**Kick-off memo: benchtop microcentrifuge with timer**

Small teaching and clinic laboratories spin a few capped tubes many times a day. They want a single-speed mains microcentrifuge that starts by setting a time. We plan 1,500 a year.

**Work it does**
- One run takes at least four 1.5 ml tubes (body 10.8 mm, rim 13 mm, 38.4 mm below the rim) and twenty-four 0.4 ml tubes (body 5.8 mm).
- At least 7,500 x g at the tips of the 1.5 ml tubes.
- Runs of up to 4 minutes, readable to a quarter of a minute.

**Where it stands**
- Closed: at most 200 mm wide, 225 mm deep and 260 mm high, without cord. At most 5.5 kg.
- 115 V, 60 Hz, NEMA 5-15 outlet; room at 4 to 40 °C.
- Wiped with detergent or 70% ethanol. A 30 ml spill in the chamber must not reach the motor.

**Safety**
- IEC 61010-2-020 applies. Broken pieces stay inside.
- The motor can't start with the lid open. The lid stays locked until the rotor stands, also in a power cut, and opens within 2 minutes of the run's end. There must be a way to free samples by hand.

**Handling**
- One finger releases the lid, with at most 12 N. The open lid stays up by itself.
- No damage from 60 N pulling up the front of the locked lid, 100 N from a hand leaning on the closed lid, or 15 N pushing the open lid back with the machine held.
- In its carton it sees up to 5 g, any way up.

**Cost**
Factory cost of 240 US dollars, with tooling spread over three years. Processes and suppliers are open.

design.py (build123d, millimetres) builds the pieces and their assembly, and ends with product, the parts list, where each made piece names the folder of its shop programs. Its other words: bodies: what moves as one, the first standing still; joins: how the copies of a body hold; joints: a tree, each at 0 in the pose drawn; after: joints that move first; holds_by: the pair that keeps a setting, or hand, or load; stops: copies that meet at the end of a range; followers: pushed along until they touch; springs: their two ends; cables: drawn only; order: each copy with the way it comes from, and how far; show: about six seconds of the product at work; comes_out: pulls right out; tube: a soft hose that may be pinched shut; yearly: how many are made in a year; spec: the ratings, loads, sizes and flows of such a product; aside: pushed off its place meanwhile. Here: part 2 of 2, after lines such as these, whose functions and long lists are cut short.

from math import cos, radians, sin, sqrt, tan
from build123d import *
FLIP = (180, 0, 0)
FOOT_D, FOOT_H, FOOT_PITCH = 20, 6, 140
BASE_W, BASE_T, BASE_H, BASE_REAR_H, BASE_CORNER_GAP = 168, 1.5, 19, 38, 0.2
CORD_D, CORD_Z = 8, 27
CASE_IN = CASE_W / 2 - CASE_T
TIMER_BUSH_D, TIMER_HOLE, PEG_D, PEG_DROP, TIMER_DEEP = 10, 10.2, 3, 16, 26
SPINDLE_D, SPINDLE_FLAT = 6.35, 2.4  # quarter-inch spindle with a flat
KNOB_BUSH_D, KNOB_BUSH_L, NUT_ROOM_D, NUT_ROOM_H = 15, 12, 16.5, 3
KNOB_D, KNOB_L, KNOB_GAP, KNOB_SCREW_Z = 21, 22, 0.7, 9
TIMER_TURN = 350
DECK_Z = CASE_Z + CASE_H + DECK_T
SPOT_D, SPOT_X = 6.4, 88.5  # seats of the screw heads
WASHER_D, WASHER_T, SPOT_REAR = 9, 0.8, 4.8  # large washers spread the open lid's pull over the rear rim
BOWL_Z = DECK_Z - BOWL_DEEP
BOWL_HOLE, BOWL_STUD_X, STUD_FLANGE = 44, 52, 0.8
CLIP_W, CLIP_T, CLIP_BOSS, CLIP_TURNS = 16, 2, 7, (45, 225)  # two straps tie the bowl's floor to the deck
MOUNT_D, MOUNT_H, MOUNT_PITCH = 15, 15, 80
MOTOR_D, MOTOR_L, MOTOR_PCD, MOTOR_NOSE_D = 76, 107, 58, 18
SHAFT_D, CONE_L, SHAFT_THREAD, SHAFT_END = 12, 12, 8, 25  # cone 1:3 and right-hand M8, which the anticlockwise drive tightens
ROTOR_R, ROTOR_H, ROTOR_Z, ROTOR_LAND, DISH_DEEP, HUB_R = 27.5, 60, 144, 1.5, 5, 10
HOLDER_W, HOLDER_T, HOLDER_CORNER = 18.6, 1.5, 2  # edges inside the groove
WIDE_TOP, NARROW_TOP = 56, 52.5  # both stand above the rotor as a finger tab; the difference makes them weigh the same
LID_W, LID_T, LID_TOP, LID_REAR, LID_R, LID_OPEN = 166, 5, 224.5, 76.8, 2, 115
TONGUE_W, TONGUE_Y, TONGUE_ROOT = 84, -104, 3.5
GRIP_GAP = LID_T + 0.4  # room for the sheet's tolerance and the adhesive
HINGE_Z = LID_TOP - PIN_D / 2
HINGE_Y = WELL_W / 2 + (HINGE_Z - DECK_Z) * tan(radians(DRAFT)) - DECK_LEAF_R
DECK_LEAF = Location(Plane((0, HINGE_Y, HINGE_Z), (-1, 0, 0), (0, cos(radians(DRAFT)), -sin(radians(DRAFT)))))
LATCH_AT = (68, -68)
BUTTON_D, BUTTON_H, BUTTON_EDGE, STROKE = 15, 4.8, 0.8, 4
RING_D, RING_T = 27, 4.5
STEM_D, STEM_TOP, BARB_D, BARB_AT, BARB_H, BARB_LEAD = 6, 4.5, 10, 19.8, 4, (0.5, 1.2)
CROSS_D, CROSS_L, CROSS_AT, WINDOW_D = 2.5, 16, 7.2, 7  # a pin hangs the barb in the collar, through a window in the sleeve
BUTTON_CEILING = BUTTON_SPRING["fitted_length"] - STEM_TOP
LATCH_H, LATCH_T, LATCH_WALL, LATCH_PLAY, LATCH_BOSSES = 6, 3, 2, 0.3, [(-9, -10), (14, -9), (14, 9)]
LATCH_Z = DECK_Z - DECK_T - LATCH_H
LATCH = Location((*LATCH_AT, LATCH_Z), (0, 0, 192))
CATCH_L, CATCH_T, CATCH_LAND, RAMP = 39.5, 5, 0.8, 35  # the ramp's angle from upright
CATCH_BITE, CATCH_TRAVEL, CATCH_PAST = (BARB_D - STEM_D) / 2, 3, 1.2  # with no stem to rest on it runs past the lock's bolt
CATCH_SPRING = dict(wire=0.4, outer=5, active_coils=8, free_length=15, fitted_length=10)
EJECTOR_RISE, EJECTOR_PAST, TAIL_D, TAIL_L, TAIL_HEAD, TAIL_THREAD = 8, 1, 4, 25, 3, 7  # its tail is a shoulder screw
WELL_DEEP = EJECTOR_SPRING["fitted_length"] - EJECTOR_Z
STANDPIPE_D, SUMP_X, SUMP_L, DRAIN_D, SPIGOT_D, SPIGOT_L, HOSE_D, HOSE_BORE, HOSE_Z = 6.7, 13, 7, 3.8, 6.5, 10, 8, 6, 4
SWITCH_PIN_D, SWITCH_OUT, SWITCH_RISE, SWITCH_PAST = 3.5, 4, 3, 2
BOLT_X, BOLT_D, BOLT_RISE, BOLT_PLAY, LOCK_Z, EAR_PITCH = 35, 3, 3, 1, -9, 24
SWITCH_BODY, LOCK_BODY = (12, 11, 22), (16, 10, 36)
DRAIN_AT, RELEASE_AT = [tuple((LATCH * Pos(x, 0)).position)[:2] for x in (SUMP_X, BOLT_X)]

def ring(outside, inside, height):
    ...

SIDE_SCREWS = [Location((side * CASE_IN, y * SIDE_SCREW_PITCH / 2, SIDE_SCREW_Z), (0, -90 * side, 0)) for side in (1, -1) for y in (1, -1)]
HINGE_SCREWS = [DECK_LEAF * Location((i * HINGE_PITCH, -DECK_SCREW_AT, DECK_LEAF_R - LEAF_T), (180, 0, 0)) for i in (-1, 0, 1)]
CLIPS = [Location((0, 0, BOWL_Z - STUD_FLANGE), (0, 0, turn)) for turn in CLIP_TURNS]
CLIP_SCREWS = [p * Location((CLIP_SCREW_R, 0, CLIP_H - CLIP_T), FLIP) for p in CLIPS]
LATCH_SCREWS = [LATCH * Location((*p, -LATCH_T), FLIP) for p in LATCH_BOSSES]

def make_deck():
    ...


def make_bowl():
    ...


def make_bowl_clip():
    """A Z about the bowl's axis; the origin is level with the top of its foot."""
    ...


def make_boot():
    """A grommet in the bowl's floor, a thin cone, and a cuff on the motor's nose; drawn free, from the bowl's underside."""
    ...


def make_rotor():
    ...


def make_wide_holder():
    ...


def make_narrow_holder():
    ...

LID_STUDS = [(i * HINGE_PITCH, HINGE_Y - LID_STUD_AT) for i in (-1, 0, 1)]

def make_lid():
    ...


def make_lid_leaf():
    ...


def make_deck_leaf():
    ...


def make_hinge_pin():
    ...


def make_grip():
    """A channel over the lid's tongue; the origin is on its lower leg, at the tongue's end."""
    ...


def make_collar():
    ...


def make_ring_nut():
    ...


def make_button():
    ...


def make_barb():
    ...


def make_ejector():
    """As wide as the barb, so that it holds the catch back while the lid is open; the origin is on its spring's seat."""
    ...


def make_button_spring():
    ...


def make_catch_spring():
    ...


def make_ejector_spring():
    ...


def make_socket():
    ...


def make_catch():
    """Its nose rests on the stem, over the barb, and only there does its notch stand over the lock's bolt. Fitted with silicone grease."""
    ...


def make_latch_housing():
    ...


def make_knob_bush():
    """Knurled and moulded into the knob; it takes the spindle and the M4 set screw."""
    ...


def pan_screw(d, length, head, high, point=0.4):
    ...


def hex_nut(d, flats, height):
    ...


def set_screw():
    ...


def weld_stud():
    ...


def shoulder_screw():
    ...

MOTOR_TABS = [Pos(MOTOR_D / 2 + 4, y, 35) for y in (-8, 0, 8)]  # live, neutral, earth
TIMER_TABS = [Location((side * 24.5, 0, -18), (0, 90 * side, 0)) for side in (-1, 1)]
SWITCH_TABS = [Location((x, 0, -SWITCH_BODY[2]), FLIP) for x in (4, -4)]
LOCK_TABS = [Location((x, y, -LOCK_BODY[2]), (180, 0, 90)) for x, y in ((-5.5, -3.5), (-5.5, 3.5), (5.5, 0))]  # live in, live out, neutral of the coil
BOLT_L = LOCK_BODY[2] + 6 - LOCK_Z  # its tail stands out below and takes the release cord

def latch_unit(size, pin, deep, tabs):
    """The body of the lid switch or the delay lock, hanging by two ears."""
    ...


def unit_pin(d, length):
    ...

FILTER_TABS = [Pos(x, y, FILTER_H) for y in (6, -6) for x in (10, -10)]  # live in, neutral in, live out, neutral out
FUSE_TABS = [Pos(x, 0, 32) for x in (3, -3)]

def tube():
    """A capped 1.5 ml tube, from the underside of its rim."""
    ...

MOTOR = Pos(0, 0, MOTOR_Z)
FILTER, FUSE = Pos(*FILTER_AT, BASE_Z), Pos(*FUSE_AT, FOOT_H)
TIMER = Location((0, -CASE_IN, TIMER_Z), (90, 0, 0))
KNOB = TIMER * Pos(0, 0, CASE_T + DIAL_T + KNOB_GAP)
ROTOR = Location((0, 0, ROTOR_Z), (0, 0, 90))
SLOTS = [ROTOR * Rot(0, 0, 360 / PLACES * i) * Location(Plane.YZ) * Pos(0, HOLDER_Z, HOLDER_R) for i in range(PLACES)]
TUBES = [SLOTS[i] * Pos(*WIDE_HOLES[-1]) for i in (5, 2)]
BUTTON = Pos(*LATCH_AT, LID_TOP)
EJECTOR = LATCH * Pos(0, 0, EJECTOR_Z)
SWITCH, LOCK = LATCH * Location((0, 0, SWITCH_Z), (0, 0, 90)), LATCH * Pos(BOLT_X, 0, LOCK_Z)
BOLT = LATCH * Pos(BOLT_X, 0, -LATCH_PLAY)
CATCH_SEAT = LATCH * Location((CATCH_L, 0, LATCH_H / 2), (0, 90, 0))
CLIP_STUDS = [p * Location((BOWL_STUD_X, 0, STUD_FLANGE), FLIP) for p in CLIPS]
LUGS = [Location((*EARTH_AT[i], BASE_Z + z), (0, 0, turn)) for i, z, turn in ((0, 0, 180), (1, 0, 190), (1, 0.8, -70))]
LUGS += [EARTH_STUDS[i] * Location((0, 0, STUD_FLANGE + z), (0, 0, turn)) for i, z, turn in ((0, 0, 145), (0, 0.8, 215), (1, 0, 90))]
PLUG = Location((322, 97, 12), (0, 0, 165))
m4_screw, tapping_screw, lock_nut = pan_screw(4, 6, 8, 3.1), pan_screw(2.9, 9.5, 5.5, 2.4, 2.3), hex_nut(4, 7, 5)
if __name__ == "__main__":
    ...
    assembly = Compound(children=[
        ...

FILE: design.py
        KNOB * Pos(0, 0, NUT_ROOM_H) * make_knob_bush(),  # Knob bush-1
        KNOB * Location((0, -SPINDLE_FLAT - 6, KNOB_SCREW_Z), (90, 0, 0)) * set_screw(),  # Knob screw-1
        Pos(0, 0, DECK_Z) * make_deck(),  # Deck-1
        *[p * Location((0, 0, CASE_IN - SPOT_X), FLIP) * pan_screw(3, 6, 5.6, 2.4) for p in SIDE_SCREWS],  # Deck screw
        Pos(0, 0, BOWL_Z) * make_bowl(),  # Bowl-1
        Pos(0, 0, BOWL_Z) * make_boot(),  # Boot-1
        *[p * make_bowl_clip() for p in CLIPS],  # Bowl clip
        *[p * Pos(0, 0, STUD_FLANGE + CLIP_T) * lock_nut for p in CLIP_STUDS],  # Clip nut
        *[p * tapping_screw for p in CLIP_SCREWS],  # Clip screw
        Pos(*LATCH_AT, DECK_Z) * make_socket(),  # Socket-1
        LATCH * make_latch_housing(),  # Latch housing-1
        *[p * tapping_screw for p in LATCH_SCREWS],  # Latch screw
        Pos(*DRAIN_AT, HOSE_Z) * ring(HOSE_D, HOSE_BORE, LATCH_Z - WELL_DEEP - LATCH_WALL - HOSE_Z),  # Drain hose-1
        LATCH * Location((0, CATCH_T / 2, 0), (90, 0, 0)) * make_catch(),  # Catch-1
        CATCH_SEAT * make_catch_spring(),  # Catch spring-1
        EJECTOR * make_ejector(),  # Ejector-1
        EJECTOR * shoulder_screw(),  # Ejector screw-1
        LATCH * Pos(0, 0, -WELL_DEEP) * make_ejector_spring(),  # Ejector spring-1
        SWITCH * latch_unit(SWITCH_BODY, SWITCH_PIN_D, 16, SWITCH_TABS),  # Lid switch-1
        SWITCH * Pos(0, 0, SWITCH_OUT) * unit_pin(SWITCH_PIN_D, 18),  # Lid switch pin-1
        LOCK * latch_unit(LOCK_BODY, BOLT_D, LOCK_BODY[2], LOCK_TABS),  # Delay lock-1
        BOLT * unit_pin(BOLT_D, BOLT_L),  # Lock bolt-1
        *[unit * Location((side * EAR_PITCH / 2, 0, -2), FLIP) * pan_screw(2.2, 6.5, 4.2, 1.8, 1.8) for unit in (SWITCH, LOCK) for side in (1, -1)],  # Switch screw
        DECK_LEAF * make_deck_leaf(),  # Deck leaf-1
        *[p * hex_nut(3, 5.5, 2.4) for p in HINGE_SCREWS],  # Hinge nut
        *[p * Location((0, 0, -SPOT_REAR), FLIP) * ring(WASHER_D, 3.2, WASHER_T) for p in HINGE_SCREWS],  # Hinge washer
        *[p * Location((0, 0, -SPOT_REAR - WASHER_T), FLIP) * pan_screw(3, 8, 5.6, 2.4) for p in HINGE_SCREWS],  # Hinge screw
        Pos(0, HINGE_Y, HINGE_Z) * make_lid_leaf(),  # Lid leaf-1
        Pos(0, HINGE_Y, HINGE_Z) * make_hinge_pin(),  # Hinge pin-1
        Pos(0, 0, LID_TOP - LID_T) * make_lid(),  # Lid-1
        *[Location((*p, LID_TOP), FLIP) * weld_stud() for p in LID_STUDS],  # Lid stud
        *[Location((*p, LID_TOP - LID_T), FLIP) * ring(12, 4.3, 1) for p in LID_STUDS],  # Lid washer
        *[Location((*p, LID_TOP - LID_T - 1), FLIP) * hex_nut(4, 7, 3.2) for p in LID_STUDS],  # Lid nut
        Pos(0, TONGUE_Y, LID_TOP - GRIP_GAP) * make_grip(),  # Grip-1
        BUTTON * make_collar(),  # Collar-1
        BUTTON * Pos(0, 0, -LID_T - RING_T) * make_ring_nut(),  # Ring nut-1
        BUTTON * make_barb(),  # Barb-1
        BUTTON * Location((0, CROSS_L / 2, -CROSS_AT), (90, 0, 0)) * ring(CROSS_D, 1.5, CROSS_L),  # Cross pin-1
        BUTTON * Pos(0, 0, -STEM_TOP) * make_button_spring(),  # Button spring-1
        BUTTON * make_button(),  # Button-1
        ROTOR * make_rotor(),  # Rotor-1
        *[SLOTS[i] * make_wide_holder() for i in (5, 2)],  # Wide holder
        *[SLOTS[i] * make_narrow_holder() for i in (0, 1, 3, 4)],  # Narrow holder
        *[p * tube() for p in TUBES],  # Tube
    ])


def at(place, point=(0, 0, 0)):
    return [round(v, 3) for v in (place * Pos(*point)).position]


def way(place, direction):
    return [round(a - b, 3) for a, b in zip((place * Pos(*direction)).position, place.position)]


def copies(name, count):
    return [f"{name}-{i + 1}" for i in range(count)]


def put(names, direction=None, travel=30):
    names = [names] if isinstance(names, str) else names
    return {"put": names, "from": list(direction), "travel": travel} if direction else {"put": names}


def made(name, material, finish):
    return name, {"folder": name.lower().replace(" ", "_"), "material": material, "finish": finish}


def bought(name, finish, grams, material="steel", **more):
    return {"bought": name, "finish": finish, "material": material, "grams": grams, **more}


def thread(male, d, pitch, start, end):
    return {"male": male, "d": d, "pitch": pitch, "from": list(start), "to": list(end)}


def blade(place, tab):
    """Where a wire ends on a blade terminal, and the way it leaves."""
    return at(place * tab, (0, 0, 6)), way(place * tab, (0, 0, 1))


def lug(i):
    return at(LUGS[i], (12.5, 0, 1.5)), way(LUGS[i], (1, 0, 0))


def wire(colour, start, end, *via):
    return {"d": 2, "finish": f"{colour} plastic", "through": [["frame", *start], *[["frame", list(p)] for p in via], ["frame", end[0], [-v for v in end[1]]]]}


ABOVE, BELOW, FRONT, REAR, RIGHT, LEFT = (0, 0, 1), (0, 0, -1), (0, -1, 0), (0, 1, 0), (1, 0, 0), (-1, 0, 0)
CORES = [([x, BASE_W / 2 - 7, CORD_Z + z], list(FRONT)) for x, z in ((2, 1), (-2, 1), (0, -2))]
COIL = [(30, 132, 6), (90, 108, 4), (118, 64, 4), (129, 30, 4), (128, -10, 4), (138, -42, 4), (162, -65, 4), (192, -76, 4), (226, -76, 4), (285, -45, 4),
        (312, 15, 4), (300, 68, 4), (277, 92, 5), (246, 114, 4), (208, 125, 4), (170, 116, 4), (142, 82, 8), (133, 42, 13), (141, 10, 13), (165, -12, 8),
        (199, -33, 4), (235, -42, 4), (272, -28, 4), (294, 15, 8), (292, 55, 13), (272, 82, 13), (240, 97, 6), (200, 92, 4), (162, 67, 4), (144, 36, 4),
        (140, 6, 4), (161, -26, 4), (195, -49, 4), (231, -56, 5), (285, -52, 13), (345, -20, 5), (378, 35, 4), (362, 80, 8)]
MOTOR_UNIT = "series motor 115 V 60 Hz 190 W, 11500 rpm, ball bearings, thermal cut-out, fan that draws in at the top and blows out through the foot"
TIMER_UNIT = "spring-wound timer switch, 5 minutes, 125 V 10 A"
SWITCH_UNIT = "plunger switch, splash-proof, normally open, 125 V 5 A, 1.5 N, stroke 5, closes at 1.5"
LOCK_UNIT = "quick-acting door lock with contact and pull-cord release, 115 V 5 A, solenoid locks in 0.2 s, PTC releases after 60 s"
OPEN = {"button": STROKE, "lid": LID_OPEN}
HOLDER_LIFT, TUBE_PULL = 60, 40

product = {
    "name": "Benchtop microcentrifuge with timer",
    "yearly": 1500,
    "pieces": dict([
        made("Base", "steel DC01", "black paint"),
        *[made(name, "steel DC01", "#44573a paint") for name in ("Case", "Case corner", "Seam strip", "Case bracket")],
        made("Deck", "ABS V0", "#ddd8c0 plastic"),
        made("Bowl", "stainless steel 304", "stainless steel"),
        made("Boot", "silicone", "#d8d8d4 rubber"),
        made("Duct", "foam", "black foam"),  # drawn free
        *[made(name, "steel DC01", "zinc steel") for name in ("Motor plate", "Bowl clip")],
        made("Rotor", "aluminium 7075-T6", "#1e2028 anodised"),
        *[made(name, "aluminium 7075-T6", "#1e2028 anodised") for name in ("Wide holder", "Narrow holder")],
        made("Lid", "PC", "clear"),
        *[made(name, "stainless steel 304", "stainless steel") for name in ("Lid leaf", "Deck leaf", "Grip")],
        *[made(name, "stainless steel 304", "stainless steel") for name in ("Hinge pin", "Button spring", "Catch spring", "Ejector spring")],
        *[made(name, "stainless steel 303", "stainless steel") for name in ("Barb", "Ejector")],
        *[made(name, "aluminium 6061-T6", "#1e2028 anodised") for name in ("Collar", "Ring nut")],
        made("Button", "PA6", "black plastic"),
        made("Catch", "acetal (POM)", "black plastic"),
        *[made(name, "ABS V0", "black plastic") for name in ("Socket", "Latch housing")],
        made("Dial plate", "aluminium 5052-H32", "aluminium"),
        made("Knob", "bakelite", "black plastic"),
        made("Knob bush", "brass C360", "brass"),
    ]) | {name: {"bought": size} for size, names in {
        "ISO7045 M4x6 with locking patch": ["Foot screw", "Isolator screw"], "ISO7045 M4x8 with locking patch": ["Motor screw", "Case screw"],
        "TAPPING 2.2x6.5": ["Switch screw"], "ISO7045 M3x8 with locking patch": ["Hinge screw"],
        "ISO4026 M4x6 with locking patch": ["Knob screw"], "ISO4032 M4 with locking patch": ["Lid nut"],
        "TAPPING 2.9x9.5": ["Latch screw", "Clip screw"], "ISO10511 M4": ["Isolator nut", "Filter nut", "Earth nut", "Clip nut"], "CLINCH M4": ["Foot nut"],
        "CLINCH M3": ["Case nut"], "STUD M4x10": ["Base stud"], "STANDOFF M4x20": ["Standoff"],
    }.items() for name in names} | {
        "Deck screw": {"bought": "ISO7045 M3x6 with locking patch", "finish": "blackened steel"},
        "Hinge nut": {"bought": "ISO4032 M3", "finish": "stainless steel", "material": "stainless steel 304"},
        "Lid washer": bought("large washer ISO 7093 M4", "stainless steel", 0.8, "stainless steel 304"),
        "Hinge washer": bought("large washer ISO 7093 M3", "stainless steel", 0.35, "stainless steel 304"),
        "Cross pin": bought("spring pin ISO 8752 2.5x16", "stainless steel", 0.4, "stainless steel 304"),
        "Ejector screw": bought("shoulder screw ISO 7379 4x25 M3 with locking patch", "stainless steel", 3.7, "stainless steel 304", threads=[thread(True, 3, 0.5, (0, 0, 0), (0, 0, TAIL_THREAD))]),
        "Drain hose": bought("silicone hose 6 x 8", "clear", 4, "silicone"),
        "Release plug": bought("snap-in hole plug 6.4, with the release cord knotted to it", "black plastic", 0.3, "PA6"),
        **dict.fromkeys(("Weld stud", "Lid stud"), bought("weld stud ISO 13918 PT M4x10", "stainless steel", 1, "stainless steel 304", threads=[thread(True, 4, 0.7, (0, 0, STUD_FLANGE), (0, 0, 10))])),
        "Earth terminal": bought("crimp ring terminal M4", "tin", 0.7, "copper"),
        "Foot": bought("screw-on rubber foot 20 x 6 with steel washer", "black rubber", 3, "rubber"),
        "Isolator": bought("rubber bobbin mount 15 x 15, M4 male and female, 45 Shore", "black rubber", 7, "rubber NR",
                           threads=[thread(False, 4, 0.7, (0, 0, 0), (0, 0, 5.5)), thread(True, 4, 0.7, (0, 0, MOUNT_H), (0, 0, MOUNT_H + 10))]),
        "Motor": bought(MOTOR_UNIT, "zinc steel", 1150, threads=[thread(False, 4, 0.7, at(p), at(p, (0, 0, 8))) for p in PolarLocations(MOTOR_PCD / 2, 4)]),
        "Motor shaft": bought(MOTOR_UNIT, "steel", 100, threads=[thread(True, SHAFT_THREAD, 1.25, (0, 0, CONE_L + 1), (0, 0, SHAFT_END))]),
        "Timer": bought(TIMER_UNIT, "black plastic", 90, "bakelite", threads=[thread(True, TIMER_BUSH_D, 0.75, (0, 0, 0), (0, 0, 6.5))]),
        "Timer spindle": bought(TIMER_UNIT, "brass", 8, "brass"),
        "Timer nut": bought("panel nut M10x0.75", "zinc steel", 1, threads=[thread(False, TIMER_BUSH_D, 0.75, (0, 0, 0), (0, 0, 2))]),
        "Lid switch": bought(SWITCH_UNIT, "black plastic", 8, "PBT-GF30 V0"),
        "Lid switch pin": bought(SWITCH_UNIT, "black plastic", 0.3, "PBT-GF30 V0"),
        "Delay lock": bought(LOCK_UNIT, "black plastic", 18, "PBT-GF30 V0"),
        "Lock bolt": bought(LOCK_UNIT, "steel", 3),
        "Mains filter": bought("mains interference filter 250 V 3 A", "black plastic", 30, "PBT-GF30 V0"),
        "Fuse holder": bought("splash-proof snap-in panel fuse holder with fuse 5 x 20, T 3.15 A", "black plastic", 8, "PBT-GF30 V0"),
        "Cord bush": bought("strain-relief bush, clamps an 8 mm cord", "black plastic", 2, "PA6"),
        "Plug": bought("mains plug NEMA 5-15P, moulded on 3 x 18 AWG cord", "#33332c plastic", 30, "PVC"),
        "Tube": bought("microtube 1.5 ml with snap cap, filled", "clear", 2.8, "PP medical", prop=True),
    },
    "bodies": {
        "frame": ["Base-1"],
        "lid": ["Lid-1", "Lid leaf-1", "Hinge pin-1", "Grip-1", "Collar-1", "Ring nut-1", "Barb-1", "Cross pin-1", *copies("Lid stud", 3), *copies("Lid washer", 3), *copies("Lid nut", 3)],
        "button": ["Button-1"],
        "ejector": ["Ejector-1", "Ejector screw-1"],
        "catch": ["Catch-1"],
        "switch pin": ["Lid switch pin-1"],
        "bolt": ["Lock bolt-1"],
        "knob": ["Knob-1", "Knob bush-1", "Knob screw-1", "Timer spindle-1"],
        "rotor": ["Rotor-1", "Motor shaft-1", "Wide holder-2", *copies("Narrow holder", 4), "Tube-2"],
        "holder": ["Wide holder-1"],
        "tube": ["Tube-1"],
    },
    "joins": [
        *[[c, "Base-1", "press"] for c in copies("Foot nut", 4) + copies("Base stud", 4)],
        *[[c, "Base-1", "snap"] for c in ("Fuse holder-1", "Cord bush-1", "Release plug-1")],
        *[[c, "Case-1", "weld"] for c in [*copies("Seam strip", 2), *copies("Case bracket", 2), "Weld stud-1"]],  # spot and stud welds
        *[[c, "Case corner-1", "weld"] for c in copies("Seam strip", 2)],  # spot welds
        *[[f"Standoff-{i + 1}", f"Case bracket-{2 - i // 2}", "press"] for i in range(4)],
        *[[c, "Case-1", "press"] for c in copies("Case nut", 4)],
        *[[c, "Lid leaf-1", "weld"] for c in copies("Lid stud", 3)],
        *[[c, "Deck leaf-1", "weld"] for c in copies("Hinge nut", 3)],  # TIG tacks
        *[[c, "Rotor-1", "rests"] for c in ["Wide holder-2", *copies("Narrow holder", 4)]],
        ["Tube-2", "Wide holder-2", "rests"],
        *[[c, "Bowl-1", "weld"] for c in copies("Weld stud", 4)[1:]],
        ["Bowl-1", "Deck-1", "glue"],  # a bead of silicone seals the flange; the clips hold the bowl down
        ["Boot-1", "Bowl-1", "snap"], ["Drain hose-1", "Latch housing-1", "press"], ["Duct-1", "Base-1", "glue"],
        ["Socket-1", "Deck-1", "glue"], ["Dial plate-1", "Case-1", "glue"], ["Grip-1", "Lid-1", "glue"],
        ["Cross pin-1", "Collar-1", "press"], ["Cross pin-1", "Barb-1", "press"], ["Hinge pin-1", "Lid leaf-1", "crimp"], ["Knob-1", "Knob bush-1", "overmould"],
    ],
    "joints": [
        {"name": "lid", "type": "hinge", "on": "frame", "moves": "lid", "at": [0, HINGE_Y, HINGE_Z], "axis": LEFT, "range": [0, LID_OPEN], "after": {"button": STROKE}, "holds_by": "hand"},
        {"name": "button", "type": "slide", "on": "lid", "moves": "button", "at": at(BUTTON), "axis": BELOW, "range": [0, STROKE]},
        {"name": "ejector", "type": "slide", "on": "frame", "moves": "ejector", "at": at(EJECTOR), "axis": ABOVE, "range": [-EJECTOR_PAST, EJECTOR_RISE]},
        {"name": "catch", "type": "slide", "on": "frame", "moves": "catch", "at": at(CATCH_SEAT), "axis": way(LATCH, RIGHT), "range": [-CATCH_PAST, CATCH_TRAVEL]},
        {"name": "lid switch", "type": "slide", "on": "frame", "moves": "switch pin", "at": at(SWITCH), "axis": ABOVE, "range": [-SWITCH_PAST, SWITCH_RISE]},
        # The raised bolt blocks catch and button, and only then does the motor run; the joints don't state this
        {"name": "lock", "type": "slide", "on": "frame", "moves": "bolt", "at": at(LOCK), "axis": ABOVE, "range": [0, BOLT_RISE], "holds_by": ["Delay lock-1", "Lock bolt-1"]},
        # The escapement doesn't hold the setting, but lets it run back at 72 degrees a minute
        {"name": "timer", "type": "hinge", "on": "frame", "moves": "knob", "at": at(TIMER), "axis": REAR, "range": [0, TIMER_TURN], "holds_by": ["Timer-1", "Timer spindle-1"]},
        {"name": "spin", "type": "hinge", "on": "frame", "moves": "rotor", "at": at(ROTOR), "axis": ABOVE},
        {"name": "holder", "type": "slide", "on": "rotor", "moves": "holder", "at": at(SLOTS[5]), "axis": ABOVE, "range": [0, HOLDER_LIFT], "comes_out": True, "after": OPEN, "holds_by": "hand"},
        {"name": "tube", "type": "slide", "on": "holder", "moves": "tube", "at": at(TUBES[0]), "axis": way(TUBES[0], BELOW), "range": [0, TUBE_PULL], "comes_out": True, "after": OPEN | {"holder": HOLDER_LIFT}},
    ],
    "stops": [
        {"joint": "lid", "at": 0, "between": ["Collar-1", "Socket-1"]},
        {"joint": "lid", "at": LID_OPEN, "between": ["Lid leaf-1", "Deck-1"]},
        {"joint": "holder", "at": 0, "between": ["Wide holder-1", "Rotor-1"]},
        {"joint": "tube", "at": 0, "between": ["Tube-1", "Wide holder-1"]},
        {"joint": "button", "at": 0, "between": ["Button-1", "Cross pin-1"]},
        {"joint": "button", "at": STROKE, "between": ["Button-1", "Collar-1"]},
        {"joint": "ejector", "at": -EJECTOR_PAST, "between": ["Ejector-1", "Latch housing-1"]},
        {"joint": "ejector", "at": EJECTOR_RISE, "between": ["Ejector screw-1", "Latch housing-1"]},
        *[{"joint": "catch", "at": end, "between": ["Catch-1", "Latch housing-1"]} for end in (-CATCH_PAST, CATCH_TRAVEL)],
    ],
    "followers": [
        {"joint": "ejector", "between": ["Ejector-1", "Barb-1"], "toward": 1},
        {"joint": "catch", "between": ["Catch-1", "Barb-1", "Button-1", "Ejector-1"], "toward": -1},
        {"joint": "lid switch", "between": ["Lid switch pin-1", "Ejector screw-1"], "toward": 1},
    ],
    "springs": [
        {"copy": "Button spring-1", "from": ["lid", at(BUTTON, (0, 0, -STEM_TOP))], "to": ["button", at(BUTTON, (0, 0, BUTTON_CEILING))]},
        {"copy": "Catch spring-1", "from": ["catch", at(CATCH_SEAT)], "to": ["frame", at(CATCH_SEAT, (0, 0, CATCH_SPRING["fitted_length"]))]},
        {"copy": "Ejector spring-1", "from": ["frame", at(LATCH, (0, 0, -WELL_DEEP))], "to": ["ejector", at(EJECTOR)]},
    ],
    "cables": [  # the wires end in insulated crimp receptacles, which aren't drawn
        {"d": CORD_D, "finish": "#33332c rubber", "through": [["frame", [0, BASE_W / 2 - 7, CORD_Z], REAR], ["frame", [0, BASE_W / 2 + 12, CORD_Z], REAR],
                                                             *[["frame", p] for p in COIL], ["frame", at(PLUG), way(PLUG, RIGHT)]]},
        # Live: fuse, filter, timer, lid switch, delay lock, motor; wires to the deck hang in loops, so that it lifts off
        wire("black", CORES[0], blade(FUSE, FUSE_TABS[0]), (10, 64, 42), (28, 64, 58)),
        wire("black", blade(FUSE, FUSE_TABS[1]), blade(FILTER, FILTER_TABS[0]), (10, 74, 62)),
        wire("black", blade(FILTER, FILTER_TABS[2]), blade(TIMER, TIMER_TABS[0]), (-50, 35, 65), (-58, -25, 76), (-54, -62, 87)),
        wire("black", blade(TIMER, TIMER_TABS[1]), blade(SWITCH, SWITCH_TABS[0]), (47, -62, 86), (57, -56, 58), (69, -63, 42), (76, -73, 65), (70, -73, 105)),
        wire("black", blade(SWITCH, SWITCH_TABS[1]), blade(LOCK, LOCK_TABS[0]), (64, -61, 110), (50, -60, 110), (40, -69, 130)),
        wire("red", blade(LOCK, LOCK_TABS[1]), blade(MOTOR, MOTOR_TABS[0]), (43, -79, 100), (44, -76, 50), (48, -54, 42), (57, -26, 62), (50, -14, 88)),
        # Neutral
        wire("white", CORES[1], blade(FILTER, FILTER_TABS[1]), (-12, 68, 42), (-38, 76, 52)),
        wire("white", blade(FILTER, FILTER_TABS[3]), blade(MOTOR, MOTOR_TABS[1]), (-20, 54, 70), (35, 42, 82), (50, 8, 84)),
        wire("white", blade(LOCK, LOCK_TABS[2]), blade(MOTOR, MOTOR_TABS[1]), (29, -70, 127), (36, -53, 108), (40, -46, 58), (46, -30, 70), (44, -10, 98)),
        # Earth: base, motor, case, bowl; the case's nut goes on once the case is down, and the bowl's loop lets the deck lift 200
        wire("green", CORES[2], lug(0), (0, 62, 32), (0, 52, 56), (-7, 56, 58), (-9, 60, 36), (-8, 62, 16)),
        wire("green", lug(1), blade(MOTOR, MOTOR_TABS[2]), (30, 57, 24), (40, 40, 68), (44, 16, 78)),
        wire("green", lug(2), lug(3), (60, 40, 24), (62, 44, 55), (74, 44, 110), (79, 42, 150)),
        wire("green", lug(4), lug(5), (79, 8, 140), (76, -6, 80), (70, -14, 46), (64, -24, 50), (62, -32, 90), (54, -28, 124)),
        # Manual release: the plug is prised out of the floor, and its cord pulls the bolt down, which also opens the motor's contact
        {"d": 1, "finish": "white plastic", "through": [["bolt", at(BOLT, (0, 0, -BOLT_L)), BELOW], ["frame", [RELEASE_AT[0], RELEASE_AT[1] - 4, 85]], ["frame", [*RELEASE_AT, FOOT_H + 5], BELOW]]},
    ],
    "order": [
        put("Base-1"),
        put(copies("Foot nut", 4), ABOVE),
        put(copies("Base stud", 4), BELOW),
        put(copies("Foot", 4), BELOW), put(copies("Foot screw", 4), BELOW),
        put(["Fuse holder-1", "Release plug-1"], BELOW, 50), put("Cord bush-1", REAR), put("Plug-1", ABOVE),
        put("Mains filter-1", ABOVE), put(copies("Filter nut", 2), ABOVE),
        *[put(c, ABOVE) for c in ("Earth terminal-1", "Earth nut-1", "Earth terminal-2", "Earth terminal-3", "Earth nut-2", "Duct-1")],
        put(copies("Isolator", 4), ABOVE), put(copies("Isolator screw", 4), BELOW),
        {"group": "drive", "steps": [put("Motor plate-1"), put(["Motor-1", "Motor shaft-1"], ABOVE), put(copies("Motor screw", 4), BELOW)]},
        put("@drive", ABOVE, 50), put(copies("Isolator nut", 4), ABOVE),
        {"group": "case", "steps": [
            put("Case-1"), put("Case corner-1", REAR), put(copies("Seam strip", 2), ABOVE, 170), put(copies("Case bracket", 2), BELOW, 40), put("Weld stud-1", LEFT),
            put(copies("Standoff", 4), BELOW), put(["Case nut-1", "Case nut-2"], LEFT), put(["Case nut-3", "Case nut-4"], RIGHT),
            put(["Timer-1", "Timer spindle-1"], REAR),
            *[put(c, FRONT) for c in ("Dial plate-1", "Timer nut-1")],
            {"group": "knob", "steps": [put("Knob bush-1"), put("Knob-1", FRONT)]}, put("@knob", FRONT), put("Knob screw-1", BELOW)]},
        put("@case", ABOVE, 170), put(copies("Case screw", 4), BELOW),
        *[put(c, LEFT, 20) for c in ("Earth terminal-4", "Earth terminal-5", "Earth nut-3")],
        {"group": "top", "steps": [
            {"group": "bowl", "steps": [put("Bowl-1"), put(copies("Weld stud", 4)[1:], BELOW), put("Boot-1", ABOVE), put("Earth terminal-6", BELOW), put("Earth nut-4", BELOW)]},
            put("Deck-1"), put("Socket-1", ABOVE),
            {"group": "latch", "steps": [
                put("Latch housing-1"), put("Ejector spring-1", ABOVE, 45), put("Ejector-1", ABOVE), put("Ejector screw-1", BELOW, 45), put("Catch-1", ABOVE), put("Catch spring-1", ABOVE),
                put(["Lid switch-1", "Lid switch pin-1"], BELOW), put(["Delay lock-1", "Lock bolt-1"], BELOW), put(copies("Switch screw", 4), BELOW, 40)]},
            put("@latch", BELOW), put(copies("Latch screw", 3), BELOW, 80), put("@bowl", ABOVE, 100),
            put(copies("Bowl clip", 2), BELOW, 90), put(copies("Clip nut", 2), BELOW), put(copies("Clip screw", 2), BELOW, 80), put("Drain hose-1", BELOW)]},
        put("@top", ABOVE, 210),
        put(["Deck screw-1", "Deck screw-2"], RIGHT), put(["Deck screw-3", "Deck screw-4"], LEFT),
        put("Rotor-1", ABOVE, 90),
        put(copies("Narrow holder", 4), ABOVE, 85),
        *[step for i in (1, 2) for step in (
            {"group": f"load {i}", "steps": [put(f"Wide holder-{i}"), put(f"Tube-{i}", way(TUBES[i - 1], BELOW), 45)]}, put(f"@load {i}", ABOVE, 85))],
        {"group": "lid", "steps": [
            {"group": "deck leaf", "steps": [put("Deck leaf-1"), put(copies("Hinge nut", 3), way(HINGE_SCREWS[0], ABOVE))]},
            put("Lid leaf-1"), put(copies("Lid stud", 3), BELOW), put("@deck leaf", REAR), put("Hinge pin-1", RIGHT, 175),
            put("Lid-1", BELOW), put(copies("Lid washer", 3), BELOW), put(copies("Lid nut", 3), BELOW),
            {"group": "release", "steps": [put("Collar-1"), put("Button-1", ABOVE), put("Button spring-1", BELOW), put("Barb-1", BELOW), put("Cross pin-1", FRONT)]},
            put("Grip-1", FRONT), put("@release", ABOVE, 40), put("Ring nut-1", BELOW)]},
        put("@lid", ABOVE, 40) | {"aside": {"Catch-1": way(LATCH, (CATCH_BITE + 0.3, 0, 0))}},
        put(copies("Hinge washer", 3), way(HINGE_SCREWS[0], BELOW)), put(copies("Hinge screw", 3), way(HINGE_SCREWS[0], BELOW)),
    ],
    "show": [
        {"move": {"button": STROKE}, "seconds": 0.3},
        {"move": {"lid": LID_OPEN}, "seconds": 0.9},
        {"move": {"holder": HOLDER_LIFT, "button": 0}, "seconds": 0.6},
        {"move": {"holder": 0}, "seconds": 0.6},
        {"move": {"lid": 0}, "seconds": 0.9},
        {"move": {"timer": 216}, "seconds": 0.7},
        {"move": {"lock": BOLT_RISE}, "seconds": 0.1},
        {"move": {"spin": 2160, "timer": 0}, "seconds": 2.4, "steady": True},
    ],
    "spec": {
        "volts": 115, "watts": 190, "rpm": 11500, "rcf": 8600, "grams": 4900,  # input of 1.65 A; rcf at the tube tips, 58.5 from the axis
        "mates": [["Wide holder-1", "tube 1.5 hole"]],
        "wetted": ["Tube-1"], "meets": ["water", "ethanol"], "range_c": [4, 40],
        # A push on the open lid, with the case held (left free, it tips at 9 N); a holder with three full tubes at speed, which the opposite one balances
        "loads": [{"joint": "lid", "newtons": 15}, {"on": "Wide holder-1", "newtons": 500, "way": way(SLOTS[5], ABOVE)}],

        "acts": [
            {"act": "lid latch", "joint": "button", "from": 0, "to": STROKE, "grip": "Button-1", "at": at(BUTTON, (0, 0, BUTTON_H)),
             "by": ["Button spring-1", "Catch spring-1", ["Button-1", "Catch-1"]], "curve": [[0, 2], [0.3, 2.1], [0.4, 7], [3, 9], [3.3, 7], [STROKE, 7.5]], "source": "worked"},
            # The ejector is stronger than the lid's weight and the button's spring together, so it throws the lid up 3 degrees
            {"act": "lift the lid", "joint": "lid", "from": 0, "to": LID_OPEN, "grip": "Grip-1", "at": [0, TONGUE_Y + 6, LID_TOP - LID_T / 2],
             "by": ["Ejector spring-1"], "curve": [[0, -5.5], [3, -1.3], [3.2, 1.6], [45, 1.2], [90, 0], [LID_OPEN, -0.7]], "source": "worked"},
            {"act": "turn the rotor to a slot", "joint": "spin", "from": 0, "to": 180, "after": OPEN, "grip": "Rotor-1", "at": at(ROTOR, (0, ROTOR_R, ROTOR_H - 5)),
             "by": ["brush and bearing drag"], "curve": [[0, 12], [5, 8], [180, 8]], "source": "estimated for a small series motor"},
            {"act": "lift the holder", "joint": "holder", "from": 0, "to": HOLDER_LIFT, "grip": "Wide holder-1", "at": at(SLOTS[5], (0, WIDE_TOP - 4, HOLDER_T / 2)),
             "hold": "Rotor-1", "curve": [[0, 0.06], [HOLDER_LIFT, 0.06]], "source": "worked"},
            {"act": "tube from hole", "joint": "tube", "from": 0, "to": TUBE_PULL, "grip": "Tube-1", "at": at(TUBES[0], (0, 0, -1.2)),
             "hold": "Wide holder-1", "by": [["Tube-1", "Wide holder-1"]], "curve": [[0, 0.01], [38, 0.01], [TUBE_PULL, 0]], "source": "worked"},
            {"act": "tube into hole", "joint": "tube", "from": TUBE_PULL, "to": 0, "grip": "Tube-1", "at": at(TUBES[0], (0, 0, -1.2)),
             "hold": "Wide holder-1", "by": [["Tube-1", "Wide holder-1"]], "curve": [[TUBE_PULL, 0], [38, 0.01], [0, 0.01]], "source": "worked"},
            {"act": "lower the holder", "joint": "holder", "from": HOLDER_LIFT, "to": 0, "grip": "Wide holder-1", "at": at(SLOTS[5], (0, WIDE_TOP - 4, HOLDER_T / 2)),
             "hold": "Rotor-1", "curve": [[HOLDER_LIFT, -0.06], [0, -0.06]], "source": "worked"},
            {"act": "shut the lid", "joint": "lid", "from": LID_OPEN, "to": 0, "grip": "Grip-1", "at": [0, TONGUE_Y + 6, LID_TOP - LID_T / 2],
             "by": ["Ejector spring-1", ["Ejector-1", "Catch-1"], "spring of the bought lid switch"],
             "curve": [[LID_OPEN, 0.7], [90, 0], [45, -1.2], [3.2, -1.6], [3, 3.5], [1.2, 5.3], [1.1, 6.6], [0, 7.8]], "source": "worked"},
            {"act": "wind the timer", "joint": "timer", "from": 0, "to": TIMER_TURN, "grip": "Knob-1", "at": at(KNOB, (0, 0, KNOB_L - 6)),
             "by": ["mainspring and clutch of the bought timer"], "curve": [[0, 110], [15, 170], [25, 130], [TIMER_TURN, 220]], "source": "estimated for a spring-wound timer"},
        ],
    },
}
